To: design team
Subject: kick-off, two-finger parallel air gripper

Our assembly-machine customers pick small machined parts at high rate and need a compact gripper whose two fingers move in parallel and centre the part. We expect to build 1,500 a year. Aim for a factory cost of 200 euros.

Performance
- Each finger travels 9 mm and grips with 58 N at 0.5 MPa, 20 mm beyond the jaw mounting face.
- At that pressure it carries a 0.5 kg part by friction, with the host accelerating at up to 10 m/s².
- 180 full cycles a minute, continuously.
- The part's centre repeats within 0.02 mm.

Supply and surroundings
- Filtered, unlubricated air from 0.15 to 0.6 MPa, with some condensate. It must open and close over that whole range.
- Indoors, 0 to 60 °C.
- The host's throttles will sometimes be missing or left open. That must not damage the gripper.

Size
- At most 100 mm along the finger travel with the fingers open, 60 mm across and 85 mm high.
- At most 850 g without jaws and fittings.

What it must fit
- Host plate behind the gripper: a 16 mm centring bore, 2 mm of it usable, and three M5 screws on a 43 mm circle, 10 mm of thread.
- Existing side brackets: two M5 screws 22 mm apart with a 5 mm dowel midway. They must fit both ends and one long side.
- Air: two M5 fittings, both on the remaining long side.
- Customers' jaws: a 12 mm wide slot, one M5 screw and a 5 mm locating hole 10 mm inboard of it. With the gripper closed, the two locating holes are 35 mm apart.

The host supplies valve, regulator, filter and stop circuit. Processes and suppliers are open.

# The design

**What the grip asks of the drive**

Two fingers at 58 N over 9 mm is 1.04 J a stroke, and 180 cycles a minute leaves 167 ms for each stroke. The force acts 20 mm beyond the jaw face, so every finger also carries a tilting moment. The supply can reach 0.6 MPa, and I size the parts for that.

My first layout has two opposed cylinders of 16 mm bore, linked by racks and a pinion. Each gives 0.5 × 201 = 100 N, and they fit the 100 mm length. But each piston pushes its own finger, so with a part gripped the pinion is unloaded and the part can float within the tooth play. That works against 0.02 mm of centring. I want one driven member that loads both fingers on the same flanks every time.

So one air-driven vane turns a flat cam with two spiral slots, half a turn apart. A roller on each finger runs in a slot. The vane sits in a round housing behind the fingers, where the host's 43 mm circle already wants a round face.

The vane swings 90 degrees, so the cam moves a finger 0.1 mm per degree, or 5.73 mm per radian. Over that swing the roller runs from 12.5 to 21.5 mm from the axis, which gives pressure angles from 25 down to 15 degrees.

The 43 mm circle limits the bore. Three M4 bolts on that circle and a face O-ring must fit round the bore, and 33 mm is what remains. With a 19 mm hub and a 25.5 mm high chamber, the torque is 25.5 × (33² − 19²) / 8 = 2,320 N mm per MPa, or 1,160 N mm at 0.5 MPa. I allow 0.09 MPa for seal drag, leaving 951 N mm, or 83 N at each finger before cam and guide friction. At an estimated efficiency of 0.8 that is 66 N. A 30 mm bore would give 49 N on the same allowances. A 60 degree swing would start from only 55 N.

**Carrying the moment**

A plain slide is the cheap guide. The cam pushes the finger 38.3 mm above the grip point. Even with reactions at the very ends of a 25 mm finger, they come to 1.53 times the grip each. At a friction of 0.15 the pair takes 0.46 of the grip, so 83 N falls to 57 N before the cam takes its share. The fingers therefore run on crossed rollers.

Each finger has two rows of four 3 mm rollers, bought as strips with an acetal cage. The worst roller is estimated to carry 394 N at 0.6 MPa, at a contact stress near 2,150 MPa, so both raceways are hardened 420 stainless. Grinding them into a one-piece steel body would raise the block from about 128 g to 370 g and put the gripper near 1 kg. It would also mean hardening and grinding a large body, against the cost aim. Instead two identical bars, 73 × 10.8 × 12 mm, sit in a milled 6061 block.

A cage can creep, so each row has its own closed raceway: 15.5 mm of cage, 4.5 mm of cage travel and 0.6 mm at each end make 21.2 mm. Cross slots form its ends and give the grinding point its run-out. Sintered plates close the fingers' grooves.

Bars, strips and fingers are held by a 303 stainless plate, the guide holder, under a preload of 100 N. This makes a cartridge that can be handled outside the block. The holder's 2 mm floor also covers the cam.

**From cam to finger**

A 6.4 mm post on the finger's back passes through the holder and supports a 3 mm pin close under the cam. If one finger takes the whole peak torque, the roller force is 1,183 / 5.73 / cos 24.6° = 227 N. At 2.35 mm from the supported section, that bends the pin to about 200 MPa, which hardened C45 stands: even quenched and tempered, it yields only at 490 MPa. The roller turns greased on this pin.

The cam is case-hardened 16MnCr5, 4 mm thick. It is 51.2 mm across but only 37 mm wide, so it enters the 41 mm channel lengthwise and then turns under the block's walls. Two flats time it to the shaft, and an M4 bolt clamps it against the front bearing's inner ring.

**Keeping the air in and the vane slow**

The shaft is C45, nickel plated against condensate. Nitrile is moulded onto its vane, with lips only 0.25 mm wide at the crest so that it can start at 0.15 MPa. With the vane opposite the stopper, pressure pushes the shaft sideways with 0.6 × 26 × 25.5 = 398 N. Two 688 ball bearings share it, 199 N each. If one finger takes all the torque, its 227 N acts 10.6 mm beyond the front bearing and, with 36.9 mm between the bearings, adds up to 227 × 47.5 / 36.9 = 292 N there. That makes 491 N at worst, against a static rating of about 0.6 to 0.7 kN, depending on the make.

A fixed stopper separates the two ports, carries its own rubber frame and ends the swing. The cam slots run 3 degrees further at each end, so the vane stops first. Milling the stopper's ribs, bosses and walls 1,500 times a year works against 200 euros, so it is moulded in glass-filled PBT. Two hardened dowels locate it.

The housings are turned 6061. The front half is a flanged cover, clamped between the block and the cup-shaped rear half. The rear skirt stays 0.1 mm off the block so that the bolts close the sealed joint. At 0.6 MPa, the air inside the O-ring groove's 37.75 mm outer edge pushes with 671 N, or 224 N per bolt.

Each M5 port reaches the chamber through a 0.8 mm drilling. This is a fixed throttle for hosts that have none. I estimate strokes of 80 ms at 0.6 MPa and 130 ms at 0.15 MPa, with 23 mJ at the stopper. Enlarging the drillings would remove that protection. The only lines are the host's two hoses.

**Putting it together and taking it apart**

The cam goes into the block first, followed by the front half, shaft, stopper and rear half. The three bolts close the housing, and the cam bolt goes in from the finger side. The finger cartridge follows. Two set screws at 0.1 N m seat it against the far wall, then four M4 screws hold it. For service, releasing these six screws frees the cartridge and exposes the cam bolt.

**Check against the brief**

- Travel: met, 9 mm per finger.
- Grip of 58 N: to be tested. I estimate 61 to 69 N at mid-stroke, but 58 to 67 N fully open. With the pin grease gone, it falls to about 55 N at mid-stroke and to less fully open, below the target. The pins must be regreased before that, at an interval still to be found by an endurance test. If the greased grip falls short, the chamber must be made higher.
- 0.5 kg at 10 m/s²: to be tested with the grip. The part needs 9.9 N; two faces at 58 N and a friction of 0.1 hold 11.6 N. That is 1.17 times the need, where about 2 is usual, so the instructions call for jaw faces that keep a friction of 0.2 even on oily parts: 2 × 58 × 0.2 = 23.2 N. They also ask the customer to grip an oily part at 0.45 MPa, the lowest pressure allowed for carrying it, and to pull on it with 20 N, twice the need, before first use.
- 180 cycles a minute: to be tested with the check valve described below. Both estimated strokes are below 167 ms, but they leave out its delay. Running continuously on unlubricated air is not shown either, and needs an endurance test of seals, pins and raceways.
- Centring within 0.02 mm: to be tested.
- 0.15 to 0.6 MPa: to be tested. At 0.15 MPa the vane makes 348 N mm against an estimated drag of 130 to 270. Even at my lower drag figure only about 15 N of grip is left there, too little for the 0.5 kg part. The instructions therefore require a pressure switch in the host's stop circuit, set to keep it from carrying that part below 0.45 MPa, which leaves room for dips from 0.5 MPa. The grip there is still 58 × (0.45 − 0.09) / (0.5 − 0.09) = 51 N, which holds twice the need at a friction of 0.2.
- 0 to 60 °C and condensate: to be tested, mainly for seal drag when cold.
- Open or missing throttles: to be tested.
- Size: met, 90 of 100 mm over the end stops when open, 54 of 60 mm across, 76 of 85 mm high with boss and jaw pins.
- Mass: met, 760 of 850 g.
- Host plate, brackets and jaws: met. The plate gets a 16 mm boss, 2 mm high, and three M5 threads, 10 mm deep, on 43 mm. Both ends and one long side have M5 threads 22 mm apart with a 5 mm dowel hole midway. The jaws get 12 mm pads, M5 threads and 5 mm pins 10 mm inboard, closed 2 × (9.5 + 8) = 35 mm apart.
- Air fittings: met, both on the remaining long side, for fittings that seal on their M5 thread or on a washer. The round housing falls away by 0.5 mm within 5 mm of a port's axis, too much for a washer, so each port has a spot face 10 mm across and 0.6 mm deep. An 8 mm hexagon, 9.2 mm over its corners, turns freely in it.
- Cost: not costed, so 200 euros is not shown; parts, assembly and check valve must be priced. Bought roller strips, identical bars and fingers, sintered end stops and the moulded stopper serve it.

The grip is lost with the air, and a moving host can then throw the part. So a double piloted check valve with a hand vent is packed with each gripper, and the instructions require it in the hoses at the gripper. Its holding time and its working at 0.15 MPa have to be tested, and it adds cost.

Some weak spots stay open. The raceways have no wipers; customers must be asked whether chips reach them, which would call for wipers. Overtightened set screws push the front bar in and overload the rollers, so the instructions must limit them to 0.1 N m. In the block, 1 mm of wall remains beside the cam, and 0.5 mm between the end-face threads and the guide screws' threads; the strength of both has to be worked out before release.

The model below shows the gripper alone, without the check valve, pressure switch and jaws. Please hold its release until the check valve and the gripper have passed their tests. The greasing interval can follow, but must be known before the first gripper is delivered.

design.py (build123d, millimetres) builds the pieces and their assembly, and ends with product, the parts list, where each made piece names the folder of its shop programs. Its other words: bodies: what moves as one, the first standing still; joins: how the copies of a body hold; joints: a tree, each at 0 in the pose drawn; stops: copies that meet at the end of a range; couples: gears, screws, belts and cables; order: each copy with the way it comes from, and how far; show: about six seconds of the product at work; stands: false if it is held, hung or bolted down; mounted: what a wall, door or bench holds; planet: wheels on a carrier; in_place: wound, tied or threaded where it sits; yearly: how many are made in a year; spec: the ratings, loads, sizes and flows of such a product; turn: leaves its place by turning; drives: what moves each axis; tools: tool points with their payload. Part 1 of 2:

FILE: design.py
"""Two-finger parallel air gripper, size 30: a vane actuator turns a cam, whose two spiral slots move the fingers on crossed rollers."""

import math

from build123d import *


# ---------------------------------------------------------------- threads, holes and edges
PITCH = {2: 0.4, 4: 0.7, 5: 0.8}  # ISO metric coarse
RUN_OUT = 2  # pitches of drilled hole under a blind thread
REAM_STOCK, REAM_RUN_OUT = 0.2, 0.6
LEAD, BREAK = 0.3, 0.1  # a lead-in chamfer, and a broken edge
PRESS, LIGHT_PRESS = 0.02, 0.01  # interference of the jaw pins, and of dowels and drive pins
SLIP, CLOSE_SLIP = 0.06, 0.02  # play of spigots, and of dowels

# ---------------------------------------------------------------- motion
GAP_CLOSED, STROKE = 19, 9
SWING = 90  # of the vane
RISE = STROKE / SWING  # mm of finger travel for a degree of the cam
OPENED = 2
TURNED = OPENED / RISE
CYCLES = 180  # a minute
GRIP, GRIP_POINT = 58, 20  # newtons at 0.5 MPa, so far beyond the pads

# ---------------------------------------------------------------- fingers
FINGER_L, FINGER_W, FINGER_H = 25, 18, 11.8
PAD_W, PAD_H = 12, 2
JAW_THREAD, JAW_THREAD_DEPTH, JAW_THREAD_X = 5, 10, FINGER_L - 7
JAW_PIN_D, JAW_PIN_UNDER, JAW_PIN_OUT, JAW_PIN_X = 5, 0.03, 4, JAW_THREAD_X - 10  # 5 (0, -0.03) for the jaw's hole
JAW_SEAT_D, JAW_SEAT = 4, 6  # the pin's pressed end
JAW_HOLE_DEPTH = JAW_SEAT + 0.5
STOP_T, STOP_SETBACK, STOP_INSET = 1.5, 0.5, 0.2  # set in from the finger's face and back
STOP_H = FINGER_H - STOP_SETBACK - STOP_INSET
PEG_D, PEG_L, PEG_Y, PEG_Z = 3, 3, 5, 3.2  # the end stops' pegs
PEG_CORE_D, PEG_FLUTES, PEG_FLUTE_R, PEG_PRESS = 2.5, 6, 1, 0.09  # the ribs between their flutes crush in the holes
PEG_HOLE_DEPTH = PEG_L + 0.5
DRIVE_X, DRIVE_D, DRIVE_SEAT, DRIVE_TIP_D = 3, 3, 6, 2.6  # drive pin, of one diameter wherever it is bent; its tip stops on the hole's floor
DRIVE_HOLE_DEPTH = DRIVE_SEAT + 0.5
DRIVE_HEAD_D, DRIVE_HEAD_H = 4.2, 0.6  # keeps the pin roller on
POST_D, POST_ROOT, POST_GAP = 6.4, 0.4, 0.3  # hardened post on the finger's back, which holds the pin up to the cam
PIN_ROLLER_D, PIN_ROLLER_L, PIN_ROLLER_BORE, PIN_ROLLER_FLOAT = 5, 3.8, 3.05, 0.1

# ---------------------------------------------------------------- adapter block
BLOCK_L, BLOCK_W, BLOCK_H, BLOCK_D = 73, 54, 29.5, 80
MOUNT_THREAD, MOUNT_DEPTH = 5, 10
SIDE_PITCH, SIDE_DOWEL_D, SIDE_Z = 22, 5, BLOCK_H - 6.5
SIDE_FACES = [(0, BLOCK_L / 2), (90, BLOCK_W / 2), (180, BLOCK_L / 2)]  # direction and distance
PRELOAD_THREAD, PRELOAD_L, PRELOAD_PITCH = 4, 5, 46  # ISO 4026
BAR_PLAY = 0.1  # beside the preloaded bar, and over both bars' ends
PILOT_D, PILOT_H, PILOT_SEAT, CENTRE_HOLE_D = 32, 3, 3.2, 22  # the pilot centres the actuator

# ---------------------------------------------------------------- cross roller guide
GUIDE_W, CHANNEL_W, BAR_H = 41, 19.4, 12
BAR_W = (GUIDE_W - CHANNEL_W) / 2
ROW_Y, ROW_Z = (CHANNEL_W + FINGER_W) / 4, 7.5
ROLLER_D, ROLLER_L, ROLLER_PITCH, ROLLERS = 3, 2.8, 3.5, 4  # a row
CAGE_L, CAGE_ROOM = 15.5, 0.6  # and its room to a stop at each end of the stroke
VEE = ROLLER_D / math.sqrt(2)  # from the row's axis to a 90 degree groove's apex
RELIEF_W, RELIEF_R, RELIEF_L = 0.6, 3.5, 15  # run-out for the wheel at the apex; in the bars it rises at both ends
# Each row has a raceway of its own in the bar, closed at both ends by the wall of a cross slot, which stops the cage
RACE_L = CAGE_L + STROKE / 2 + 2 * CAGE_ROOM
RACE_X = (GAP_CLOSED + STROKE + RACE_L) / 2
CROSS_SLOT_W, CROSS_SLOT_L, CROSS_SLOT_DEPTH = 1.6, 5.4, 1.9
GUIDE_SCREW, GUIDE_SCREW_L, GUIDE_SCREW_X, GUIDE_SCREW_Y = 4, 20, 28, 16  # ISO 4762, through bar and holder into the block
GUIDE_HOLE_D, GUIDE_BORE_D, GUIDE_BORE_DEPTH, GUIDE_THREAD_DEPTH = 4.4, 7.6, 5, 7.2
HOLDER_SCREW, HOLDER_SCREW_L, HOLDER_SCREW_X, HOLDER_SCREW_Y = 2, 5, 21.2, 18.2  # ISO 4762, from the holder's back: they keep the guide together out of the block
HOLDER_HOLE_D, HOLDER_THREAD_DEPTH, HOLDER_HEAD_ROOM = 2.4, 4, 4.4
BAR_DOWEL_D, BAR_DOWEL_L, BAR_DOWEL_X, BAR_DOWEL_SEAT = 3, 6, 12, 4.4  # ISO 8734 3 m6 x 6, in the rear bar
HOLDER_DOWEL_DEPTH = BAR_DOWEL_L - BAR_DOWEL_SEAT  # the step at the end of the reamed length keeps the dowel off the cam
HOLDER_L, HOLDER_H, HOLDER_R, HOLDER_FLOOR, HOLDER_PLAY = 69, 7, 6, 2, 0.1
HOLDER_BAY_L = 2 * HOLDER_SCREW_X + HOLDER_HEAD_ROOM  # just clears the heads, and leaves a full wall beside the guide screws
HOLDER_LEAD = 0.8  # on the edges that enter the block first
POST_SLOT_W = POST_D + 0.6

# ---------------------------------------------------------------- cam
CAM_D, CAM_W, CAM_T, CAM_GAP, CAM_ROOM_D = 51.2, 37, 4, 0.5, 52
CAM_HUB_D, CAM_HUB_CHAMFER, CAM_ROOT = 12.4, 1, 0.75  # the hub is clamped to the front bearing's inner ring
CAM_START = GAP_CLOSED / 2 + DRIVE_X  # the slot's radius with the fingers closed
CAM_SLOT_W, CAM_OVERRUN = PIN_ROLLER_D + 0.1, 3  # overrun in degrees at each end, so that the vane stops first
FLATS_W, FLATS_PLAY, DRAW_GAP = 6, 0.04, 0.3  # across the shaft's two flats; the gap at both their ends leaves the joint bolt room to draw
BROACH_PILOT_D, CAM_LEAD_ANGLE = FLATS_W - 0.1, 120
JOINT_BOLT, JOINT_BOLT_L, JOINT_THREAD_DEPTH, JOINT_BORE_D, JOINT_BORE_DEPTH = 4, 12, 13, 9.8, 2.4  # ISO 7380-2
STRETCH_D, STRETCH_L = 4.2, 4  # plain mouth of its hole, in which the bolt stretches

# ---------------------------------------------------------------- actuator housings
HOUSING_D, HOUSING_H = 50, 38.5
BOSS_D, BOSS_H = 16, 2  # 16 h9
BOLT_CIRCLE, BOLT_ANGLES, MOUNT_ANGLES = 43, (30, 150, 270), (90, 210, 330)
NOTCH_W, NOTCH_DEPTH = 8, 5.5
BOLT, BOLT_L, BOLT_THREAD_L, BOLT_HOLE_D = 4, 40, 14, 4.5  # DIN 7984
PORT_THREAD, PORT_Z, PORT_ANGLES = 5, HOUSING_H - 10, (270 + 25, 270 - 25)  # M5 x 0.8 air ports: opening, closing
PORT_FACE_D, PORT_FACE = 10, 0.6  # spot face for the fitting's sealing washer
PORT_DEPTH, AIRWAY_D, AIRWAY_DROP = PORT_FACE + 4.8, 0.8, 1.1  # each airway is a fixed throttle, which limits the vane's speed if the host's throttles are open or missing
BORE_D, CHAMBER_H = 33, 25.5
BORE_FLARE, BORE_LEAD = 0.5, 1.5  # a cone of 18 degrees eases the seals in; their front corners follow it
FLANGE_D, FLANGE_H, FLANGE_NOTCH_W = 48, 3, 4.3  # front housing: the three bolts pass its flange and clamp it to the rear half
SKIRT_GAP = 0.1  # the rear half's skirt centres the flange and stays clear of the block
BEARING_BOSS_D, BEARING_BOSS_H, SHAFT_HOLE_D = 21, 7, 13.5
RING_BORE, RING_CORD = 35.5, 1  # housing O-ring, in the joint's face
RING_GROOVE_W, RING_GROOVE_DEPTH = 1.25, 0.8
SEAL_BORE, SEAL_CORD, SEAL_ROOM_D, SEAL_ROOM_H = 13, 2, 16.6, 3.2  # shaft O-rings, squeezed by a tenth
SEAL_MOUTH_D, SEAL_LEAD = 17.5, 1.2
BACKUP_D, BACKUP_BORE, BACKUP_T = 16.4, 13.2, 0.46
BEARING_BORE, BEARING_D, BEARING_W, BEARING_RELIEF = 8, 16, 5, 0.6  # 688
JOURNAL_FIT, SEAT_FIT, END_FLOAT = 0.005, 0.02, 0.05  # journals k5; seats H7 once anodised, each a little deeper than its ring stands

# ---------------------------------------------------------------- vane shaft, stopper and their seals
HUB_D, END_PLAY, SHOULDER_D, SHOULDER_H = 19, 0.1, 10.4, 0.2
NECK_D, NECK_IN = 16.2, 0.5  # the neck enters the end wall and keeps the O-ring off its lead-in
VANE_R, VANE_T, VANE_H, VANE_ROOT = 15.2, 3, 22.9, 5  # the steel core
JACKET_T, JACKET_GAP, SQUEEZE = 6, 0.25, 0.3  # the rubber on it, as in its mould; the squeeze covers the cure's shrinkage and the shaft's end float
LIP_W, LIP_FLANK = 0.25, 1  # a narrow crest lets the vane start at 0.15 MPa, and flanks of 45 degrees keep the air from folding it over
VANE_CLOSED = 90 - SWING / 2  # the vane swings evenly about the side opposite the ports
STOPPER_IN, STOPPER_OUT, STOPPER_WALL, WING_H, DRAFT, RIB_ROOT = 10.3, 16.2, 2.4, 19, 1, 0.6
STOP_FACE_L = 4.9  # where the vane's cushion lands
CHEEK_T, CHEEK_IN, CHEEK_OUT = 2, 9.8, 16  # either side of the seal's groove
PACKING_W, PACKING_BAND, PACKING_GROOVE_W, PACKING_GAP, PACKING_SQUEEZE = 1.8, 0.8, 2.4, 1.7, 0.2  # stopper seal
PACKING_GRIP = 0.1  # its window is so much a side smaller than the core, so that no air passes under it
CORE_W, CORE_H = (BORE_D - HUB_D) / 2 - 2 * PACKING_GAP, CHAMBER_H - 2 * PACKING_GAP  # the floor of its groove
DOWEL_D, DOWEL_L, DOWEL_R, DOWEL_ANGLES = 4, 35, (BORE_D + HUB_D) / 4, (180, 0)  # ISO 8734 4 m6 x 35, in reamed holes of both halves
DOWEL_BOSS_D, DOWEL_SEAT = 6.6, 4
DOWEL_REAR_DEPTH = DOWEL_L - DOWEL_SEAT - CHAMBER_H + 0.5

# ---------------------------------------------------------------- heights in the product
FACE_Z = JAW_PIN_OUT + PAD_H
HOLDER_Z = FACE_Z + BAR_H
CAM_Z = HOLDER_Z + HOLDER_FLOOR + CAM_GAP
SHOULDER_Z = FACE_Z + BLOCK_H
CHAMBER_Z = SHOULDER_Z + FLANGE_H + CHAMBER_H / 2
REAR_Z = SHOULDER_Z + HOUSING_H
POST_TOP = CAM_Z - POST_GAP - FACE_Z  # from the finger face
JACKET_END, NECK_END, BEARING_AT = (CHAMBER_H / 2 + beyond for beyond in (-JACKET_GAP, NECK_IN, SEAL_ROOM_H))  # from the chamber's middle
SHAFT_TOP = BEARING_AT + BEARING_W
SHAFT_END = CAM_Z + JOINT_BORE_DEPTH + DRAW_GAP - CHAMBER_Z
FLATS_L = DRAW_GAP - SHAFT_TOP - SHAFT_END
CAM_H = CHAMBER_Z - SHAFT_TOP - CAM_Z


def polar(radius, angle):
    return radius * math.cos(math.radians(angle)), radius * math.sin(math.radians(angle))


def corners(x, y):
    return [(x, y), (-x, y), (-x, -y), (x, -y)]


BOLT_SPOTS = [polar(BOLT_CIRCLE / 2, angle) for angle in BOLT_ANGLES]
MOUNT_SPOTS = [polar(BOLT_CIRCLE / 2, angle) for angle in MOUNT_ANGLES]
DOWEL_SPOTS = [polar(DOWEL_R, angle) for angle in DOWEL_ANGLES]
GUIDE_SPOTS = corners(GUIDE_SCREW_X, GUIDE_SCREW_Y)
HOLDER_SPOTS = corners(HOLDER_SCREW_X, HOLDER_SCREW_Y)
BAR_DOWEL_SPOTS = corners(BAR_DOWEL_X, GUIDE_SCREW_Y)[:2]
ROLLER_SEATS = [Pos((k - (ROLLERS - 1) / 2) * ROLLER_PITCH, 0, 0) * Rot(45 * (-1) ** k, 0, 0) for k in range(ROLLERS)]


def side_plane(angle, distance, z):
    """An upright face that looks along the angle."""
    return Plane((*polar(distance, angle), z), x_dir=(*polar(1, angle + 90), 0), z_dir=(*polar(1, angle), 0))


def drilled_depth(size, thread_depth):
    return thread_depth + RUN_OUT * PITCH[size]


def tapped_hole(size, depth):
    Hole(size / 2, depth)
    Hole((size - PITCH[size]) / 2, drilled_depth(size, depth))


def reamed_hole(d, depth, lead=LEAD):
    CounterSinkHole(d / 2, d / 2 + lead, depth, 90)
    Hole(round(d - REAM_STOCK, 1) / 2, depth + REAM_RUN_OUT)


def mouths(face):
    """The edges of all holes and slots in a face."""
    return [edge for wire in face.inner_wires() for edge in wire.edges()]


def half_section(points):
    """The section of a turned piece, from (radius, z) points."""
    with BuildSketch(Plane.XZ) as section:
        Polygon(*points, align=None)
    return section.sketch


def bearing_pocket(wall_z, way):
    """Seal recess and bearing seat in an end wall of the chamber, as (radius, z) points from the wall inward."""
    seat, floor = BEARING_D + SEAT_FIT, SEAL_ROOM_H + BEARING_W + END_FLOAT
    steps = [(SEAL_MOUTH_D, 0), (SEAL_ROOM_D, SEAL_LEAD), (SEAL_ROOM_D, SEAL_ROOM_H + END_FLOAT), (seat, SEAL_ROOM_H + END_FLOAT + LEAD), (seat, floor), (SHAFT_HOLE_D, floor)]
    return [(d / 2, wall_z + way * depth) for d, depth in steps]


def bore_line(beyond=0):
    """The chamber's wall with its lead-in, as (radius, z) points about its middle; a seal stands so far beyond it all round."""
    radius, end = BORE_D / 2 + beyond, CHAMBER_H / 2 + beyond
    return [(radius + BORE_FLARE * (1 + beyond / BORE_LEAD), -end), (radius, BORE_LEAD - CHAMBER_H / 2), (radius, end)]


def chamber_section(beyond, inner=0):
    end = CHAMBER_H / 2 + beyond
    return [(inner, -end), *bore_line(beyond), (inner, end)]


def vane_blade(width, beyond):
    """A slice of the chamber along +x."""
    with BuildPart() as blade:
        revolve(half_section(chamber_section(beyond)), Axis.Z)
        Box(BORE_D, width, 2 * CHAMBER_H, align=(Align.MIN, Align.CENTER, Align.CENTER), mode=Mode.INTERSECT)
    return blade.part


def raceway(x, y):
    """The square that two facing V-grooves make round a roller row."""
    with BuildSketch(Plane.YZ.offset(x)) as section:
        with Locations((y, ROW_Z)):
            Rectangle(ROLLER_D, ROLLER_D, rotation=45)
    return section.sketch


def hub_and_vane():
    """The steel section of the shaft within the chamber."""
    with BuildSketch() as section:
        Circle(HUB_D / 2)
        Rectangle(VANE_R, VANE_T, align=(Align.MIN, Align.CENTER))
        fillet(section.vertices().filter_by_position(Axis.X, 0, HUB_D / 2), VANE_ROOT)
    return section.sketch


def spiral(turn, offset=0):
    """The point of a cam slot that lies on the finger's line after so many degrees, moved square to the slot by offset."""
    radius = CAM_START + RISE * turn
    pressure_angle = math.degrees(math.atan2(math.degrees(RISE), radius))
    (x, y), (dx, dy) = polar(radius, -turn), polar(offset, pressure_angle - turn)
    return x + dx, y + dy


# ---------------------------------------------------------------- turned sections: (radius, z)
REAR_BORE = [(FLANGE_D / 2 + LEAD, SKIRT_GAP), (FLANGE_D / 2, SKIRT_GAP + LEAD), (FLANGE_D / 2, FLANGE_H),
             *((r, z + CHAMBER_Z - SHOULDER_Z) for r, z in bore_line()), *bearing_pocket(FLANGE_H + CHAMBER_H, 1)]
REAR_FLOOR = REAR_BORE[-1][1] + BEARING_RELIEF
FRONT_OUTSIDE = [(BEARING_BOSS_D / 2 - LEAD, -BEARING_BOSS_H), (BEARING_BOSS_D / 2, LEAD - BEARING_BOSS_H), (BEARING_BOSS_D / 2, -PILOT_H),
                 ((PILOT_D - SLIP) / 2 - LEAD, -PILOT_H), ((PILOT_D - SLIP) / 2, LEAD - PILOT_H), ((PILOT_D - SLIP) / 2, 0),
                 ((FLANGE_D - SLIP) / 2 - LEAD, 0), ((FLANGE_D - SLIP) / 2, LEAD), ((FLANGE_D - SLIP) / 2, FLANGE_H - LEAD), ((FLANGE_D - SLIP) / 2 - LEAD, FLANGE_H)]


def shaft_end(length):
    """One end of the vane shaft, from its tip to the hub's neck: journal, shoulder and O-ring land."""
    journal, land_end = (BEARING_BORE + JOURNAL_FIT) / 2, BEARING_AT - SHOULDER_H
    return [(journal - LEAD, length), (journal, length - LEAD), (journal, BEARING_AT),
            (SHOULDER_D / 2, BEARING_AT), (SHOULDER_D / 2 + SHOULDER_H, land_end), (SEAL_BORE / 2 - LEAD / 2, land_end),
            (SEAL_BORE / 2, land_end - LEAD), (SEAL_BORE / 2, NECK_END), (NECK_D / 2, NECK_END)]


def drive_pin_section(stock=0):
    """From the head to the tip; stock is left on the ground shank."""
    head, shank, tip = DRIVE_HEAD_D / 2, (DRIVE_D + LIGHT_PRESS) / 2, DRIVE_TIP_D / 2
    neck, floor = PIN_ROLLER_L + PIN_ROLLER_FLOAT, -DRIVE_HOLE_DEPTH - REAM_RUN_OUT
    return [(head - LEAD, neck + DRIVE_HEAD_H), (head, neck + DRIVE_HEAD_H - LEAD), (head, neck), (shank + stock, neck),
            (shank + stock, 2 * stock - DRIVE_SEAT), (tip, 2 * (tip - shank) - DRIVE_SEAT), (tip, floor)]


def jaw_pin_section(stock=0):
    """From the jaw's end to the pressed end; stock is left on both ground diameters."""
    head, seat, tip = (JAW_PIN_D - JAW_PIN_UNDER / 2) / 2, (JAW_SEAT_D + PRESS) / 2, JAW_PIN_D / 10
    return [(head - tip, JAW_PIN_OUT), (head + stock, JAW_PIN_OUT - tip - stock), (head + stock, 0),
            (seat + stock, 0), (seat + stock, LEAD + stock - JAW_SEAT), (seat - LEAD, -JAW_SEAT)]


# ---------------------------------------------------------------- made pieces
def make_rear_housing():
    """The cup that holds the chamber. Origin: on its axis, level with the block's shoulder."""
    with BuildPart() as housing:
        with BuildSketch(Plane.XY.offset(SKIRT_GAP)):
            Circle(HOUSING_D / 2)
        extrude(amount=HOUSING_H - SKIRT_GAP)
        rear = Plane.XY.offset(HOUSING_H)
        with BuildSketch(rear):
            Circle(BOSS_D / 2)
        extrude(amount=BOSS_H)
        revolve(half_section([(0, SKIRT_GAP), *REAR_BORE, (SHAFT_HOLE_D / 2, REAR_FLOOR), (0, REAR_FLOOR)]), Axis.Z, mode=Mode.SUBTRACT)
        # bolt notches, open to the rim
        with BuildSketch(rear):
            with PolarLocations((BOLT_CIRCLE + NOTCH_W) / 2, len(BOLT_ANGLES), BOLT_ANGLES[0]):
                SlotCenterToCenter(NOTCH_W, NOTCH_W)
        extrude(amount=-NOTCH_DEPTH, mode=Mode.SUBTRACT)
        with Locations(*BOLT_SPOTS):
            Hole(BOLT_HOLE_D / 2)
        with Locations(rear), Locations(*MOUNT_SPOTS):
            tapped_hole(MOUNT_THREAD, MOUNT_DEPTH)
        with Locations(Plane.XY.offset(FLANGE_H + CHAMBER_H)), Locations(*DOWEL_SPOTS), Locations(Rot(180, 0, 0)):
            reamed_hole(DOWEL_D + CLOSE_SLIP, DOWEL_REAR_DEPTH)
        # ports, each with a drilling into its side of the chamber
        with Locations(*[side_plane(angle, HOUSING_D / 2, PORT_Z) for angle in PORT_ANGLES]):
            Hole(PORT_FACE_D / 2, PORT_FACE)
            tapped_hole(PORT_THREAD, PORT_DEPTH)
            with Locations((0, -AIRWAY_DROP)):
                Hole(AIRWAY_D / 2, (HOUSING_D - BORE_D) / 2 + 1)
    return housing.part


def make_front_housing():
    """The flanged cover that closes the chamber. Origin: the middle of the face that stands on the block."""
    with BuildPart() as housing:
        revolve(half_section([*FRONT_OUTSIDE, *bearing_pocket(FLANGE_H, -1), (SHAFT_HOLE_D / 2, -BEARING_BOSS_H)]), Axis.Z)
        joint = Plane.XY.offset(FLANGE_H)
        with BuildSketch(joint):
            Circle((RING_BORE + RING_CORD + RING_GROOVE_W) / 2)
            Circle((RING_BORE + RING_CORD - RING_GROOVE_W) / 2, mode=Mode.SUBTRACT)
        extrude(amount=-RING_GROOVE_DEPTH, mode=Mode.SUBTRACT)
        with BuildSketch(joint):
            with PolarLocations((BOLT_CIRCLE + FLANGE_NOTCH_W) / 2, len(BOLT_ANGLES), BOLT_ANGLES[0]):
                SlotCenterToCenter(FLANGE_NOTCH_W, FLANGE_NOTCH_W)
        extrude(amount=-FLANGE_H, mode=Mode.SUBTRACT)
        with Locations(joint), Locations(*DOWEL_SPOTS):
            reamed_hole(DOWEL_D - LIGHT_PRESS, DOWEL_SEAT)
    return housing.part


def make_adapter_block():
    """Origin: the middle of the finger face."""
    with BuildPart() as block:
        with BuildSketch():
            Circle(BLOCK_D / 2)
            Rectangle(BLOCK_L, BLOCK_W, mode=Mode.INTERSECT)
        extrude(amount=BLOCK_H)
        # channel for the guide bars
        with BuildSketch():
            with Locations((0, -BAR_PLAY / 2)):
                Rectangle(BLOCK_D, GUIDE_W + BAR_PLAY)
        extrude(amount=BAR_H + BAR_PLAY, mode=Mode.SUBTRACT)
        chamfer(block.edges().filter_by(Axis.X).group_by(Axis.Z)[0].sort_by(Axis.Y)[1:3], LEAD)
        # pocket for the guide holder, undercut where the cam swings
        with BuildSketch(Plane.XY.offset(BAR_H)):
            RectangleRounded(HOLDER_L, GUIDE_W, HOLDER_R)
        extrude(amount=HOLDER_H, mode=Mode.SUBTRACT)
        with BuildSketch(Plane.XY.offset(BAR_H + HOLDER_FLOOR)):
            Circle(CAM_ROOM_D / 2)
        extrude(amount=HOLDER_H - HOLDER_FLOOR, mode=Mode.SUBTRACT)
        with Locations(Plane.XY.offset(BAR_H + HOLDER_H)), Locations(*GUIDE_SPOTS), Locations(Rot(180, 0, 0)):
            tapped_hole(GUIDE_SCREW, GUIDE_THREAD_DEPTH)
        # seat of the actuator
        with Locations(Plane.XY.offset(BLOCK_H)):
            CounterBoreHole(CENTRE_HOLE_D / 2, PILOT_D / 2, PILOT_SEAT)
            chamfer(mouths(block.faces().sort_by(Axis.Z)[-1]), LEAD)
            with Locations(*BOLT_SPOTS):
                Hole(BOLT / 2, BLOCK_H - BAR_H - HOLDER_H)
        # mounting patterns
        with Locations(*[side_plane(angle, distance, SIDE_Z) for angle, distance in SIDE_FACES]):
            reamed_hole(SIDE_DOWEL_D, MOUNT_DEPTH, BREAK)
            with GridLocations(SIDE_PITCH, 0, 2, 1):
                tapped_hole(MOUNT_THREAD, MOUNT_DEPTH)
        with Locations(side_plane(270, BLOCK_W / 2, ROW_Z)), GridLocations(PRELOAD_PITCH, 0, 2, 1):
            Hole(PRELOAD_THREAD / 2, (BLOCK_W - GUIDE_W) / 2)
    return block.part


def make_vane_shaft():
    """Origin: the chamber's middle; the vane points along +x."""
    with BuildPart() as shaft:
        front = [(r, -z) for r, z in reversed(shaft_end(-SHAFT_END))]
        revolve(half_section([(0, SHAFT_TOP), *shaft_end(SHAFT_TOP), *front, (0, SHAFT_END)]), Axis.Z)
        extrude(hub_and_vane(), amount=VANE_H / 2, both=True)
        # the two flats that time the cam
        with BuildSketch(Plane.XY.offset(SHAFT_END)):
            Circle(BEARING_BORE)
            Rectangle(3 * BEARING_BORE, FLATS_W - FLATS_PLAY, mode=Mode.SUBTRACT)
        extrude(amount=FLATS_L, mode=Mode.SUBTRACT)
        with Locations(Pos(0, 0, SHAFT_END) * Rot(180, 0, 0)):
            tapped_hole(JOINT_BOLT, JOINT_THREAD_DEPTH)
            Hole(STRETCH_D / 2, STRETCH_L)
    return shaft.part


def make_vane_seal():
    """Rubber on the vane: a cushion on both faces, a lip round three edges, and a collar at each end of the hub. Drawn unsqueezed."""
    jacket, blade = vane_blade(JACKET_T, -JACKET_GAP), vane_blade(LIP_W + 2 * LIP_FLANK, SQUEEZE)
    with BuildPart() as seal:
        add(blade)
        chamfer(seal.faces().filter_by(Plane.XZ).edges(), LIP_FLANK)
        add(jacket)
        extrude(hub_and_vane(), amount=JACKET_END, both=True)
        # the collars end in lips that press on the end walls, so that no air passes round the hub's ends
        Cylinder(HUB_D / 2, CHAMBER_H + 2 * SQUEEZE)
        with BuildSketch(Plane.XY.offset(JACKET_END), Plane.YX.offset(JACKET_END)):
            Circle(HUB_D / 2 - LIP_W - JACKET_GAP - SQUEEZE)
        extrude(amount=LIP_FLANK, taper=-45, mode=Mode.SUBTRACT)
        # the shaft's room
        extrude(hub_and_vane(), amount=VANE_H / 2, both=True, mode=Mode.SUBTRACT)
        Hole(NECK_D / 2)
    return seal.part


def make_stopper():
    """The fixed wall between the ports, with two low wings that end the vane's swing. Origin: the chamber's middle, on the parting."""
    lean = WING_H / 2 * math.tan(math.radians(DRAFT))
    stop_face = Rot(0, 0, VANE_CLOSED) * Pos(0, -JACKET_T / 2)
    rib_end = VANE_CLOSED - math.degrees(math.asin((JACKET_T + STOPPER_WALL) / 2 / DOWEL_R))
    rib_start = -90 + math.degrees(math.asin((PACKING_GROOVE_W + CHEEK_T) / 2 / DOWEL_R))
    with BuildPart() as stopper:
        # web of one wing
        with BuildSketch():
            Circle(STOPPER_OUT)
            Circle(STOPPER_IN, mode=Mode.SUBTRACT)
            with Locations(((PACKING_GROOVE_W + CHEEK_T) / 2, 0)):
                Rectangle(BORE_D, BORE_D, align=(Align.MIN, Align.CENTER), mode=Mode.INTERSECT)
            with Locations(stop_face * Pos(0, -STOPPER_WALL / 2)):
                Rectangle(BORE_D, BORE_D, align=(Align.CENTER, Align.MIN), mode=Mode.SUBTRACT)
        extrude(amount=STOPPER_WALL / 2)
        # stop wall, rib and dowel boss
        with BuildSketch():
            with Locations(stop_face * Pos(STOPPER_IN, 0)):
                Rectangle(STOP_FACE_L, STOPPER_WALL, align=(Align.MIN, Align.MAX))
        extrude(amount=WING_H / 2, taper=DRAFT)
        with BuildSketch(Plane.XZ.rotated((0, 0, rib_start))) as rib:
            with Locations((DOWEL_R, 0)):
                Trapezoid(CHEEK_T, WING_H / 2, 90 - DRAFT, align=(Align.CENTER, Align.MIN))
                Rectangle(2 * CHEEK_T, STOPPER_WALL / 2, align=(Align.CENTER, Align.MIN))
            fillet(rib.vertices().group_by(Axis.Y)[1].sort_by(Axis.X)[1:3], RIB_ROOT)
        revolve(axis=Axis.Z, revolution_arc=rib_end - rib_start)
        with Locations(DOWEL_SPOTS[1]):
            upright = (Align.CENTER, Align.CENTER, Align.MIN)
            Cone(DOWEL_BOSS_D / 2, DOWEL_BOSS_D / 2 - lean, WING_H / 2, align=upright)
            with Locations((0, 0, WING_H / 2)):
                CounterSinkHole((DOWEL_D + CLOSE_SLIP) / 2, DOWEL_D / 2 + LEAD, WING_H, 90)
        mirror(about=Plane.YZ)
        # the post that carries the seal
        with BuildSketch():
            with Locations((0, -CHEEK_IN)):
                Rectangle(PACKING_GROOVE_W + 2 * CHEEK_T, CHEEK_OUT - CHEEK_IN, align=(Align.CENTER, Align.MAX))
        extrude(amount=CHAMBER_H / 2 - END_PLAY, taper=DRAFT)
        mirror(about=Plane.XY)
        # the seal's groove, round a core and between two cheeks: sawn, so that it has no draft, flash or gate scar
        with BuildSketch(Plane.YZ):
            with Locations((-DOWEL_R, 0)):
                Rectangle(BORE_D, BORE_D)
                Rectangle(CORE_W, CORE_H, mode=Mode.SUBTRACT)
        extrude(amount=PACKING_GROOVE_W / 2, both=True, mode=Mode.SUBTRACT)
    return stopper.part


def make_stopper_seal():
    """A closed frame that seals on hub, bore and both end walls. Drawn unstretched and unsqueezed; x is the radius, y the height."""
    with BuildPart() as seal:
        with BuildSketch():
            Polygon(*chamber_section(PACKING_SQUEEZE, HUB_D / 2 - PACKING_SQUEEZE), align=None)
        extrude(amount=PACKING_W / 2, both=True)
        chamfer(seal.edges().filter_by(Plane.XY), (PACKING_W - PACKING_BAND) / 2)
        # the window that grips the core
        with BuildSketch():
            with Locations((DOWEL_R, 0)):
                Rectangle(CORE_W - 2 * PACKING_GRIP, CORE_H - 2 * PACKING_GRIP)
        extrude(amount=PACKING_W, both=True, mode=Mode.SUBTRACT)
    return seal.part


def make_backup_ring():
    with BuildPart() as ring:
        with BuildSketch():
            Circle(BACKUP_D / 2)
            Circle(BACKUP_BORE / 2, mode=Mode.SUBTRACT)
        extrude(amount=BACKUP_T)
    return ring.part


def make_cam():
    """As it lies with the fingers closed. Origin: the middle of its underside."""
    turns = [-CAM_OVERRUN + (SWING + 2 * CAM_OVERRUN) * k / 12 for k in range(13)]
    with BuildSketch() as slot:
        with BuildLine():
            outer = Spline(*[spiral(turn, CAM_SLOT_W / 2) for turn in turns])
            inner = Spline(*[spiral(turn, -CAM_SLOT_W / 2) for turn in reversed(turns)])
            TangentArc(outer @ 1, inner @ 0, tangent=outer % 1)
            TangentArc(inner @ 1, outer @ 0, tangent=inner % 1)
        make_face()
    with BuildPart() as cam:
        with BuildSketch():
            Circle(CAM_D / 2)
            Rectangle(CAM_W, 2 * CAM_D, mode=Mode.INTERSECT)
            with PolarLocations(0, 2):
                add(slot.sketch, mode=Mode.SUBTRACT)
        extrude(amount=CAM_T)
        chamfer(mouths(cam.faces().sort_by(Axis.Z)[0]), LEAD)
        with BuildSketch():
            Circle(CAM_HUB_D / 2)
        extrude(amount=CAM_H)
        plate_top = cam.edges().filter_by(GeomType.CIRCLE).group_by(Axis.Z)[-2]
        fillet(plate_top.filter_by(lambda edge: edge.is_closed), CAM_ROOT)
        chamfer(cam.edges().group_by(Axis.Z)[-1], CAM_HUB_CHAMFER)
        # a countersunk pilot hole, broached to a bore with two flats
        with Locations((0, 0, CAM_H)):
            CounterSinkHole(BROACH_PILOT_D / 2, BEARING_BORE / 2 + LEAD, counter_sink_angle=CAM_LEAD_ANGLE)
        with BuildSketch():
            Circle((BEARING_BORE + FLATS_PLAY) / 2)
            Rectangle(CAM_HUB_D, FLATS_W, rotation=VANE_CLOSED, mode=Mode.INTERSECT)
        extrude(amount=CAM_H, mode=Mode.SUBTRACT)
        with Locations(Rot(180, 0, 0)):
            Hole(JOINT_BORE_D / 2, JOINT_BORE_DEPTH)
    return cam.part


def make_guide_holder():
    """Carries the bars and covers the cam. Origin: the middle of the channel's floor."""
    with BuildPart() as holder:
        with BuildSketch():
            RectangleRounded(HOLDER_L - HOLDER_PLAY, GUIDE_W - HOLDER_PLAY, HOLDER_R)
        extrude(amount=HOLDER_H)
        chamfer(holder.edges().group_by(Axis.Z)[-1], HOLDER_LEAD)
        # room for the cam, and in its corners for the heads of the holder screws
        with BuildSketch(Plane.XY.offset(HOLDER_FLOOR)):
            Circle(CAM_ROOM_D / 2)
            Rectangle(HOLDER_BAY_L, GUIDE_W)
        extrude(amount=HOLDER_H, mode=Mode.SUBTRACT)
        with BuildSketch():
            with PolarLocations(CAM_START + STROKE / 2, 2):
                SlotCenterToCenter(STROKE, POST_SLOT_W)
        extrude(amount=HOLDER_FLOOR, mode=Mode.SUBTRACT)
        chamfer(mouths(holder.faces().sort_by(Axis.Z)[0]), LEAD)
        with Locations(*BAR_DOWEL_SPOTS), Locations(Rot(180, 0, 0)):
            reamed_hole(BAR_DOWEL_D + CLOSE_SLIP, HOLDER_DOWEL_DEPTH)
        with Locations(*GUIDE_SPOTS):
            Hole(GUIDE_HOLE_D / 2)
        with Locations(*HOLDER_SPOTS):
            Hole(HOLDER_HOLE_D / 2)
    return holder.part


def make_guide_bar():
    """Origin: the middle of the edge between finger face and channel."""
    row = ROW_Y - CHANNEL_W / 2
    with BuildPart() as bar:
        Box(BLOCK_L, BAR_W, BAR_H, align=(Align.CENTER, Align.MIN, Align.MIN))
        chamfer(bar.edges().group_by(Axis.Z)[-1].sort_by(Axis.Y)[-1], LEAD)
        # two closed raceways, each with its relief and cross slots
        for x in (RACE_X, -RACE_X):
            extrude(raceway(x, row), amount=(RACE_L - CROSS_SLOT_W) / 2, both=True, mode=Mode.SUBTRACT)
        with BuildSketch(Plane.XY.offset(ROW_Z)):
            with Locations((0, row + VEE - RELIEF_R)), GridLocations(2 * RACE_X, 0, 2, 1):
                SlotCenterToCenter(RELIEF_L, 2 * RELIEF_R)
        extrude(amount=RELIEF_W / 2, both=True, mode=Mode.SUBTRACT)
        with BuildSketch(side_plane(270, 0, ROW_Z)):
            with GridLocations(2 * RACE_X, 0, 2, 1), GridLocations(RACE_L - CROSS_SLOT_W, 0, 2, 1):
                SlotOverall(CROSS_SLOT_L, CROSS_SLOT_W, rotation=90)
        extrude(amount=-CROSS_SLOT_DEPTH, mode=Mode.SUBTRACT)
        with Locations(Pos(0, GUIDE_SCREW_Y - CHANNEL_W / 2) * Rot(180, 0, 0)), GridLocations(2 * GUIDE_SCREW_X, 0, 2, 1):
            CounterBoreHole(GUIDE_HOLE_D / 2, GUIDE_BORE_D / 2, GUIDE_BORE_DEPTH)
        with Locations((0, -CHANNEL_W / 2, BAR_H)):
            with Locations(*HOLDER_SPOTS[:2]):
                tapped_hole(HOLDER_SCREW, HOLDER_THREAD_DEPTH)
            with Locations(*BAR_DOWEL_SPOTS):
                reamed_hole(BAR_DOWEL_D - LIGHT_PRESS, BAR_DOWEL_SEAT)
    return bar.part


def make_finger():
    """Origin: the middle of its inner end, level with the finger face."""
    with BuildPart() as finger:
        Box(FINGER_L, FINGER_W, FINGER_H, align=(Align.MIN, Align.CENTER, Align.MIN))
        Box(FINGER_L, PAD_W, PAD_H, align=(Align.MIN, Align.CENTER, Align.MAX))
        # the post, with a radius at its root, cut flush with the inner end
        with BuildSketch(Plane.XZ):
            with Locations((DRIVE_X, FINGER_H)):
                Rectangle(POST_D / 2, POST_TOP - FINGER_H, align=Align.MIN)
                Rectangle(POST_D / 2 + POST_ROOT, POST_ROOT, align=Align.MIN)
                with Locations((POST_D / 2 + POST_ROOT, POST_ROOT)):
                    Circle(POST_ROOT, mode=Mode.SUBTRACT)
        revolve(axis=Axis((DRIVE_X, 0, 0), (0, 0, 1)))
        split(bisect_by=Plane.YZ)
        for side in (1, -1):
            extrude(raceway(0, side * ROW_Y), amount=FINGER_L, mode=Mode.SUBTRACT)
        with Locations((0, 0, ROW_Z)), GridLocations(0, 2 * ROW_Y, 1, 2):
            Box(FINGER_L, 2 * VEE, RELIEF_W, align=(Align.MIN, Align.CENTER, Align.CENTER), mode=Mode.SUBTRACT)
        with Locations(Pos(JAW_THREAD_X, 0, -PAD_H) * Rot(180, 0, 0)):
            tapped_hole(JAW_THREAD, JAW_THREAD_DEPTH)
        with Locations(Pos(JAW_PIN_X, 0, -PAD_H) * Rot(180, 0, 0)):
            reamed_hole(JAW_SEAT_D, JAW_HOLE_DEPTH)
        with Locations((DRIVE_X, 0, POST_TOP)):
            reamed_hole(DRIVE_D, DRIVE_HOLE_DEPTH)
        with Locations(side_plane(0, FINGER_L, PEG_Z), side_plane(180, 0, PEG_Z)), GridLocations(2 * PEG_Y, 0, 2, 1):
            reamed_hole(PEG_D, PEG_HOLE_DEPTH)
    return finger.part


def peg_sections():
    with BuildSketch() as pegs:
        with Locations((PEG_Y, PEG_Z), (-PEG_Y, PEG_Z)):
            Circle((PEG_D + PEG_PRESS) / 2)
            with PolarLocations(PEG_CORE_D / 2 + PEG_FLUTE_R, PEG_FLUTES):
                Circle(PEG_FLUTE_R, mode=Mode.SUBTRACT)
    return pegs.sketch


def make_end_stop():
    """Closes the finger's grooves to the cages. It lies with its pegs up; z = 0 bears on the finger, and y is the finger's height."""
    with BuildPart() as stop:
        with Locations((0, STOP_SETBACK)):
            Box(FINGER_W, STOP_H, STOP_T, align=(Align.CENTER, Align.MIN, Align.MAX))
        extrude(peg_sections(), amount=PEG_L)
    return stop.part


def make_drive_pin():
    """Origin: on its axis, level with the top of the finger's post."""
    section = drive_pin_section()
    with BuildPart() as pin:
        revolve(half_section([(0, section[0][1]), *section, (0, section[-1][1])]), Axis.Z)
    return pin.part


def make_jaw_pin():
    """Origin: the shoulder that stops on the jaw pad."""
    with BuildPart() as pin:
        revolve(half_section([(0, JAW_PIN_OUT), *jaw_pin_section(), (0, -JAW_SEAT)]), Axis.Z)
    return pin.part


def make_pin_roller():
    with BuildPart() as roller:
        with BuildSketch():
            Circle(PIN_ROLLER_D / 2)
        extrude(amount=PIN_ROLLER_L)
        chamfer(roller.edges().filter_by(GeomType.CIRCLE), LEAD)
        Hole(PIN_ROLLER_BORE / 2)
    return roller.part


# ---------------------------------------------------------------- bought parts
def make_cap_screw(d, length, head_d, head_h, key, socket):
    with BuildPart() as screw:
        Cylinder(head_d / 2, head_h, align=(Align.CENTER, Align.CENTER, Align.MIN))
        Cylinder(d / 2, length, align=(Align.CENTER, Align.CENTER, Align.MAX))
        ends = screw.edges().filter_by(GeomType.CIRCLE).group_by(Axis.Z)
        chamfer(ends[0] + ends[-1], d / 10)
        with BuildSketch(Plane.XY.offset(head_h)):
            RegularPolygon(key / 2, 6, major_radius=False)
        extrude(amount=-socket, mode=Mode.SUBTRACT)
    return screw.part


def make_flange_screw(d, length, flange_d, flange_h, head_d, head_h, key, socket):
    with BuildPart() as screw:
        Cylinder(head_d / 2, head_h, align=(Align.CENTER, Align.CENTER, Align.MIN))
        fillet(screw.edges().group_by(Axis.Z)[-1], 0.9 * (head_h - flange_h))
        Cylinder(flange_d / 2, flange_h, align=(Align.CENTER, Align.CENTER, Align.MIN))
        Cylinder(d / 2, length, align=(Align.CENTER, Align.CENTER, Align.MAX))
        chamfer(screw.edges().group_by(Axis.Z)[0], d / 10)
        with BuildSketch(Plane.XY.offset(head_h)):
            RegularPolygon(key / 2, 6, major_radius=False)
        extrude(amount=-socket, mode=Mode.SUBTRACT)
    return screw.part


def make_set_screw(d, length, key, socket):
    with BuildPart() as screw:
        Cylinder(d / 2, length, align=(Align.CENTER, Align.CENTER, Align.MAX))
        chamfer(screw.edges().group_by(Axis.Z)[0], 0.12 * d)
        with BuildSketch():
            RegularPolygon(key / 2, 6, major_radius=False)
        extrude(amount=-socket, mode=Mode.SUBTRACT)
    return screw.part


def make_dowel(d, length):
    with BuildPart() as dowel:
        Cylinder(d / 2, length, align=(Align.CENTER, Align.CENTER, Align.MIN))
        chamfer(dowel.edges().filter_by(GeomType.CIRCLE), d / 10)
    return dowel.part


def make_o_ring(bore, cord):
    with BuildPart() as ring:
        Torus((bore + cord) / 2, cord / 2)
    return ring.part


def make_inner_ring(land_d=10.6):
    with BuildPart() as ring:
        Cylinder(land_d / 2, BEARING_W, align=(Align.CENTER, Align.CENTER, Align.MIN))
        Hole(BEARING_BORE / 2)
    return ring.part


def make_outer_ring(shield_bore=10.7, shield_d=13.4, shield_depth=0.3):
    with BuildPart() as ring:
        Cylinder(BEARING_D / 2, BEARING_W, align=(Align.CENTER, Align.CENTER, Align.MIN))
        with Locations(Pos(0, 0, BEARING_W), Rot(180, 0, 0)):
            CounterBoreHole(shield_bore / 2, shield_d / 2, shield_depth)
    return ring.part


def make_roller_cage(core=2.6, fin_t=0.5, fin_h=6.5, play=0.08):
    """A length of cage strip along x. Its pockets wrap the rollers, and its fins lap their ends, so that they stay in."""
    with BuildPart() as cage:
        with BuildSketch(Plane.YZ):
            Rectangle(core, core, rotation=45)
            Rectangle(fin_t, fin_h)
        extrude(amount=CAGE_L / 2, both=True)
        with Locations(*ROLLER_SEATS):
            Cylinder((ROLLER_D + play) / 2, ROLLER_L + play, mode=Mode.SUBTRACT)
    return cage.part


def make_guide_roller(edge=0.15):
    with BuildPart() as roller:
        Cylinder(ROLLER_D / 2, ROLLER_L)
        chamfer(roller.edges().filter_by(GeomType.CIRCLE), edge)
    return roller.part

# ---------------------------------------------------------------- places
FLIP = Rot(180, 0, 0)
HANDS = (Rot(0, 0, 0), Rot(0, 0, 180))  # right, left
FINGER_X = GAP_CLOSED / 2 + OPENED
ROW_X = RACE_X + (OPENED - STROKE / 2) / 2  # centred in its raceway at mid-stroke, and half as fast as its finger
FINGER_PLACES = [hand * Pos(FINGER_X, 0, FACE_Z) for hand in HANDS]
STOP_PLACES = [side_plane(0, 0, 0).location, side_plane(180, -FINGER_L, 0).location]  # inner, outer
ROW_PLACES = [hand * Pos(ROW_X, side * ROW_Y, FACE_Z + ROW_Z) for hand in HANDS for side in (1, -1)]
ROLLER_PLACES = [[row * seat for seat in ROLLER_SEATS] for row in ROW_PLACES]
END_WALLS = [Pos(0, 0, CHAMBER_Z) * FLIP, Pos(0, 0, CHAMBER_Z)]  # front, rear: +z points out of the chamber
VANE_PLACE = Pos(0, 0, CHAMBER_Z) * Rot(0, 0, VANE_CLOSED + TURNED)

if __name__ == "__main__":
    guide_bar, finger, end_stop = make_guide_bar(), make_finger(), make_end_stop()
    drive_pin, pin_roller = make_drive_pin(), make_pin_roller()
    roller_cage, guide_roller = make_roller_cage(), make_guide_roller()
    inner_ring, outer_ring, backup_ring = make_inner_ring(), make_outer_ring(), make_backup_ring()
    shaft_o_ring = make_o_ring(SEAL_BORE, SEAL_CORD)
    jaw_pin, stopper_dowel, bar_dowel = make_jaw_pin(), make_dowel(DOWEL_D, DOWEL_L), make_dowel(BAR_DOWEL_D, BAR_DOWEL_L)
    housing_bolt = make_cap_screw(BOLT, BOLT_L, head_d=7, head_h=2.8, key=2.5, socket=2.3)
    guide_screw = make_cap_screw(GUIDE_SCREW, GUIDE_SCREW_L, head_d=7, head_h=4, key=3, socket=2)
    holder_screw = make_cap_screw(HOLDER_SCREW, HOLDER_SCREW_L, head_d=3.8, head_h=2, key=1.5, socket=1)
    joint_bolt = make_flange_screw(JOINT_BOLT, JOINT_BOLT_L, flange_d=9.4, flange_h=0.8, head_d=7.2, head_h=2.2, key=2.5, socket=1.3)
    preload_screw = make_set_screw(PRELOAD_THREAD, PRELOAD_L, key=2, socket=2)
    assembly = Compound(children=[
        Pos(0, 0, FACE_Z) * make_adapter_block(),  # Adapter block-1
        Pos(0, 0, SHOULDER_Z) * make_rear_housing(),  # Rear housing-1
        Pos(0, 0, SHOULDER_Z) * make_front_housing(),  # Front housing-1
        Pos(0, 0, SHOULDER_Z + FLANGE_H - RING_GROOVE_DEPTH / 2) * make_o_ring(RING_BORE, RING_CORD),  # Housing O-ring-1
        *[Pos(x, y, REAR_Z - NOTCH_DEPTH) * housing_bolt for x, y in BOLT_SPOTS],  # Housing bolt
        *[wall * Pos(0, 0, BEARING_AT) * outer_ring for wall in END_WALLS],  # Bearing outer ring
        *[wall * Pos(0, 0, BEARING_AT) * inner_ring for wall in END_WALLS],  # Bearing inner ring
        *[wall * Pos(0, 0, BEARING_AT - BACKUP_T) * backup_ring for wall in END_WALLS],  # Backup ring
        *[wall * Pos(0, 0, BEARING_AT - BACKUP_T - SEAL_CORD / 2) * shaft_o_ring for wall in END_WALLS],  # Shaft O-ring
        VANE_PLACE * make_vane_shaft(),  # Vane shaft-1
        VANE_PLACE * make_vane_seal(),  # Vane seal-1
        Pos(0, 0, CHAMBER_Z) * make_stopper(),  # Stopper-1
        side_plane(180, 0, CHAMBER_Z).location * make_stopper_seal(),  # Stopper seal-1
        *[Pos(x, y, SHOULDER_Z + FLANGE_H - DOWEL_SEAT) * stopper_dowel for x, y in DOWEL_SPOTS],  # Stopper dowel
        Pos(0, 0, CAM_Z) * Rot(0, 0, TURNED) * make_cam(),  # Cam-1
        Pos(0, 0, CAM_Z + JOINT_BORE_DEPTH) * FLIP * joint_bolt,  # Joint bolt-1
        Pos(0, 0, HOLDER_Z) * make_guide_holder(),  # Guide holder-1
        *[Pos(x, y, HOLDER_Z + HOLDER_FLOOR) * holder_screw for x, y in HOLDER_SPOTS],  # Holder screw
        *[Pos(x, y, HOLDER_Z - BAR_DOWEL_SEAT) * bar_dowel for x, y in BAR_DOWEL_SPOTS],  # Bar dowel
        *[hand * Pos(0, CHANNEL_W / 2, FACE_Z) * guide_bar for hand in HANDS],  # Guide bar
        *[Pos(x, y, FACE_Z + GUIDE_BORE_DEPTH) * FLIP * guide_screw for x, y in GUIDE_SPOTS],  # Guide screw
        *[Pos(side * PRELOAD_PITCH / 2, -GUIDE_W / 2 - PRELOAD_L, FACE_Z + ROW_Z) * Rot(90, 0, 0) * preload_screw for side in (1, -1)],  # Preload screw
        *[place * finger for place in FINGER_PLACES],  # Finger
        *[place * end * end_stop for place in FINGER_PLACES for end in STOP_PLACES],  # End stop
        *[place * Pos(JAW_PIN_X, 0, -PAD_H) * FLIP * jaw_pin for place in FINGER_PLACES],  # Jaw pin
        *[place * Pos(DRIVE_X, 0, POST_TOP) * drive_pin for place in FINGER_PLACES],  # Drive pin
        *[place * Pos(DRIVE_X, 0, POST_TOP) * pin_roller for place in FINGER_PLACES],  # Pin roller
        *[row * roller_cage for row in ROW_PLACES],  # Roller cage
        *[place * guide_roller for row in ROLLER_PLACES for place in row],  # Guide roller
    ])

# ---------------------------------------------------------------- ratings
RATED_MPA, MOST_MPA = 0.5, 0.6
SEAL_DRAG_MPA = 0.09  # what the greased seals take at a friction of 0.1: an estimate
CAM_EFFICIENCY = 0.8  # of cam, greased pin rollers and guides: an estimate
SWEPT = CHAMBER_H * (BORE_D**2 - HUB_D**2) / 8  # mm3 a radian, and so N mm for each MPa
RATED_TORQUE, PEAK_TORQUE = (round(SWEPT * (mpa - SEAL_DRAG_MPA)) for mpa in (RATED_MPA, MOST_MPA))
PEAK_GRIP = round(CAM_EFFICIENCY * PEAK_TORQUE / 2 / math.degrees(RISE))
ROLLER_STRIP = f"cross roller cage strip, size {ROLLER_D}: {ROLLERS} captive 440C rollers of 58 HRC at a pitch of {ROLLER_PITCH} in an acetal cage"
ANODISED, TUMBLED = "#969696 anodised aluminium", "#969696 stainless steel"
UP, DOWN = [0, 0, 1], [0, 0, -1]
SIDES = [("right", 1, 1), ("left", 2, -1)]  # name, copy number, direction along x
ROWS = [("right rear row", 1, "right", 1), ("right front row", 2, "right", 1), ("left front row", 3, "left", -1), ("left rear row", 4, "left", -1)]


def copies(name, first, last):
    return [f"{name}-{k}" for k in range(first, last + 1)]


def rollers_of(row):
    return copies("Guide roller", ROLLERS * (row - 1) + 1, ROLLERS * row)


def strip(row):
    return [f"Roller cage-{row}", *rollers_of(row)]


def shaft_end_steps(n, way):
    """O-ring and back-up ring go onto an end of the shaft, and the bearing is pressed on behind them by its inner ring."""
    fittings = ([f"Shaft O-ring-{n}"], [f"Backup ring-{n}"], [f"Bearing outer ring-{n}", f"Bearing inner ring-{n}"])
    return [{"put": put, "from": way, "travel": 25} for put in fittings]


product = {
    "name": "Pneumatic parallel gripper with vane drive, size 30",
    "yearly": 1500,
    "pieces": {
        "Adapter block": {"folder": "adapter_block", "material": "aluminium 6061-T6", "finish": ANODISED},
        "Rear housing": {"folder": "rear_housing", "material": "aluminium 6061-T6", "finish": ANODISED},
        "Front housing": {"folder": "front_housing", "material": "aluminium 6061-T6", "finish": ANODISED},
        "Vane shaft": {"folder": "vane_shaft", "material": "steel C45", "finish": "nickel"},
        "Vane seal": {"folder": "vane_seal", "material": "rubber NBR", "finish": "black rubber"},  # a compound of 60 Shore A
        "Stopper": {"folder": "stopper", "material": "PBT-GF30", "finish": "white plastic"},
        "Stopper seal": {"folder": "stopper_seal", "material": "rubber NBR", "finish": "black rubber"},  # the same compound
        "Backup ring": {"folder": "backup_ring", "material": "stainless steel 304", "finish": "stainless steel"},
        "Cam": {"folder": "cam", "material": "case-hardening steel 16MnCr5", "finish": "blackened steel"},
        "Guide holder": {"folder": "guide_holder", "material": "stainless steel 303", "finish": TUMBLED},
        "Guide bar": {"folder": "guide_bar", "material": "stainless steel 420", "finish": TUMBLED},
        "Finger": {"folder": "finger", "material": "stainless steel 420", "finish": "blackened steel"},
        "End stop": {"folder": "end_stop", "material": "sintered stainless steel", "finish": "blackened steel"},
        "Drive pin": {"folder": "drive_pin", "material": "steel C45", "finish": "nickel"},
        "Jaw pin": {"folder": "jaw_pin", "material": "steel C45", "finish": "blackened steel"},
        "Pin roller": {"folder": "pin_roller", "material": "stainless steel 420", "finish": "stainless steel"},
        "Roller cage": {"bought": ROLLER_STRIP, "material": "acetal (POM)", "finish": "black plastic", "grams": 0.1},
        "Guide roller": {"bought": ROLLER_STRIP, "material": "stainless steel", "finish": "stainless steel", "grams": 0.15},
        "Bearing outer ring": {"bought": "BEARING 688"},
        "Bearing inner ring": {"bought": "BEARING 688"},
        "Shaft O-ring": {"bought": f"ORING {SEAL_BORE}x{SEAL_CORD}", "material": "rubber NBR"},
        "Housing O-ring": {"bought": f"ORING {RING_BORE}x{RING_CORD}", "material": "rubber NBR"},
        "Stopper dowel": {"bought": f"ISO 8734 {DOWEL_D} m6 x {DOWEL_L} hardened dowel pin", "material": "hardened steel", "finish": "steel", "grams": 3.4},
        "Bar dowel": {"bought": f"ISO 8734 {BAR_DOWEL_D} m6 x {BAR_DOWEL_L} hardened dowel pin", "material": "hardened steel", "finish": "steel", "grams": 0.3},
        "Housing bolt": {"bought": f"DIN 7984 M{BOLT}x{BOLT_L} low-head socket screw, A2", "material": "stainless steel", "finish": "stainless steel", "grams": 4.3,
                         "threads": [{"male": True, "d": BOLT, "pitch": PITCH[BOLT], "from": [0, 0, BOLT_THREAD_L - BOLT_L], "to": [0, 0, -BOLT_L]}]},
        "Guide screw": {"bought": f"ISO4762 M{GUIDE_SCREW}x{GUIDE_SCREW_L}", "finish": "stainless steel"},
        "Holder screw": {"bought": f"ISO4762 M{HOLDER_SCREW}x{HOLDER_SCREW_L}", "finish": "stainless steel"},
        "Joint bolt": {"bought": f"ISO 7380-2 M{JOINT_BOLT}x{JOINT_BOLT_L} flanged button head screw, 10.9", "material": "alloy steel", "finish": "zinc steel", "grams": 1.9,
                       "threads": [{"male": True, "d": JOINT_BOLT, "pitch": PITCH[JOINT_BOLT], "from": [0, 0, 0], "to": [0, 0, -JOINT_BOLT_L]}]},
        "Preload screw": {"bought": f"ISO4026 M{PRELOAD_THREAD}x{PRELOAD_L}", "finish": "stainless steel"},
    },
    "bodies": {
        "frame": ["Adapter block-1"],
        "rotor": ["Vane shaft-1", "Vane seal-1", "Cam-1", "Joint bolt-1", *copies("Bearing inner ring", 1, 2)],
        **{f"{side} finger": [f"Finger-{n}", f"Jaw pin-{n}", f"Drive pin-{n}", *copies("End stop", 2 * n - 1, 2 * n)] for side, n, _ in SIDES},
        **{f"{side} pin roller": [f"Pin roller-{n}"] for side, n, _ in SIDES},
        **{row: [f"Roller cage-{n}"] for row, n, _, _ in ROWS},
        **{roller.lower(): [roller] for _, n, _, _ in ROWS for roller in rollers_of(n)},
    },
    # The bearings' outer rings slide into their seats, so that the housings come off by hand.
    # Every screw goes in with medium thread locker, which is not listed as a join
    "joins": [
        ["Vane seal-1", "Vane shaft-1", "overmould"],
        *[[f"Bearing inner ring-{n}", "Vane shaft-1", "press"] for n in (1, 2)],
        *[[f"Stopper dowel-{n}", "Front housing-1", "press"] for n in (1, 2)],
        *[[f"Bar dowel-{n}", "Guide bar-1", "press"] for n in (1, 2)],
        *[[part, f"Finger-{n}", "press"] for n in (1, 2) for part in (f"Jaw pin-{n}", f"Drive pin-{n}", *copies("End stop", 2 * n - 1, 2 * n))],
    ],
    "joints": [
        {"name": "vane", "type": "hinge", "on": "frame", "moves": "rotor", "at": [0, 0, CHAMBER_Z], "axis": UP, "range": [-TURNED, SWING - TURNED]},
        *[{"name": f"{side} finger", "type": "slide", "on": "frame", "moves": f"{side} finger", "at": [way * ROW_X, 0, FACE_Z + ROW_Z], "axis": [way, 0, 0],
           "range": [-OPENED, STROKE - OPENED]} for side, _, way in SIDES],
        *[{"name": f"{side} pin roller", "type": "hinge", "on": f"{side} finger", "moves": f"{side} pin roller",
           "at": [way * (FINGER_X + DRIVE_X), 0, CAM_Z + CAM_T / 2], "axis": UP} for side, _, way in SIDES],
        *[{"name": row, "type": "slide", "on": "frame", "moves": row, "at": list(ROW_PLACES[n - 1].position), "axis": [way, 0, 0],
           "range": [-OPENED / 2, (STROKE - OPENED) / 2]} for row, n, _, way in ROWS],
        *[{"name": roller.lower(), "type": "hinge", "on": row, "moves": roller.lower(), "at": list(place.position), "axis": list(place.z_axis.direction)}
          for row, n, _, _ in ROWS for roller, place in zip(rollers_of(n), ROLLER_PLACES[n - 1])],
    ],
    "stops": [{"joint": "vane", "at": end, "between": ["Vane seal-1", "Stopper-1"]} for end in (-TURNED, SWING - TURNED)],
    "couples": [
        *[{"follows": f"{side} finger", "drive": "vane", "ratio": RISE, "between": [f"Pin roller-{n}", "Cam-1"]} for side, n, _ in SIDES],
        # the preloaded rollers roll straight between finger and bar, and their cage runs half as far: planets on a carrier
        *[{"follows": row, "drive": f"{side} finger", "ratio": 0.5, "between": [rollers_of(n)[1], f"Finger-{(n + 1) // 2}"], "friction": True, "planet": True}
          for row, n, side, _ in ROWS],
        *[{"follows": roller.lower(), "drive": row, "ratio": (-1) ** (n + 1) * math.degrees(2 / ROLLER_D),
           "between": [roller, "Guide bar-1" if "rear" in row else "Guide bar-2"], "friction": True, "planet": True}
          for row, n, _, _ in ROWS for roller in rollers_of(n)],
    ],
    # Supply: filtered air of 0.15 to 0.6 MPa from the host's five-port valve, at the two M5 ports. There are no cables, boards or sensors.
    # The cam turns 0.95 N m into 83 N at each finger, of which 61 to 69 N is left at mid-stroke after friction: the rated 58 N with a margin.
    "drives": [{"joint": "vane", "by": ["Rear housing-1", "Vane shaft-1"], "rated": RATED_TORQUE / 1000, "peak": PEAK_TORQUE / 1000, "speed": 2 * SWING * CYCLES / 60, "brake": False}],
    "tools": [{"on": "Finger-1", "at": [0, 0, JAW_PIN_OUT - GRIP_POINT], "payload_kg": 0.5}],  # the part hangs between the user's jaws on both fingers
    "order": [
        {"group": "vane", "steps": [
            {"put": ["Vane shaft-1"]},
            {"put": ["Vane seal-1"], "in_place": "poured"},  # pressed and cured on the shaft in its mould
            *shaft_end_steps(1, DOWN),
            *shaft_end_steps(2, UP),
        ]},
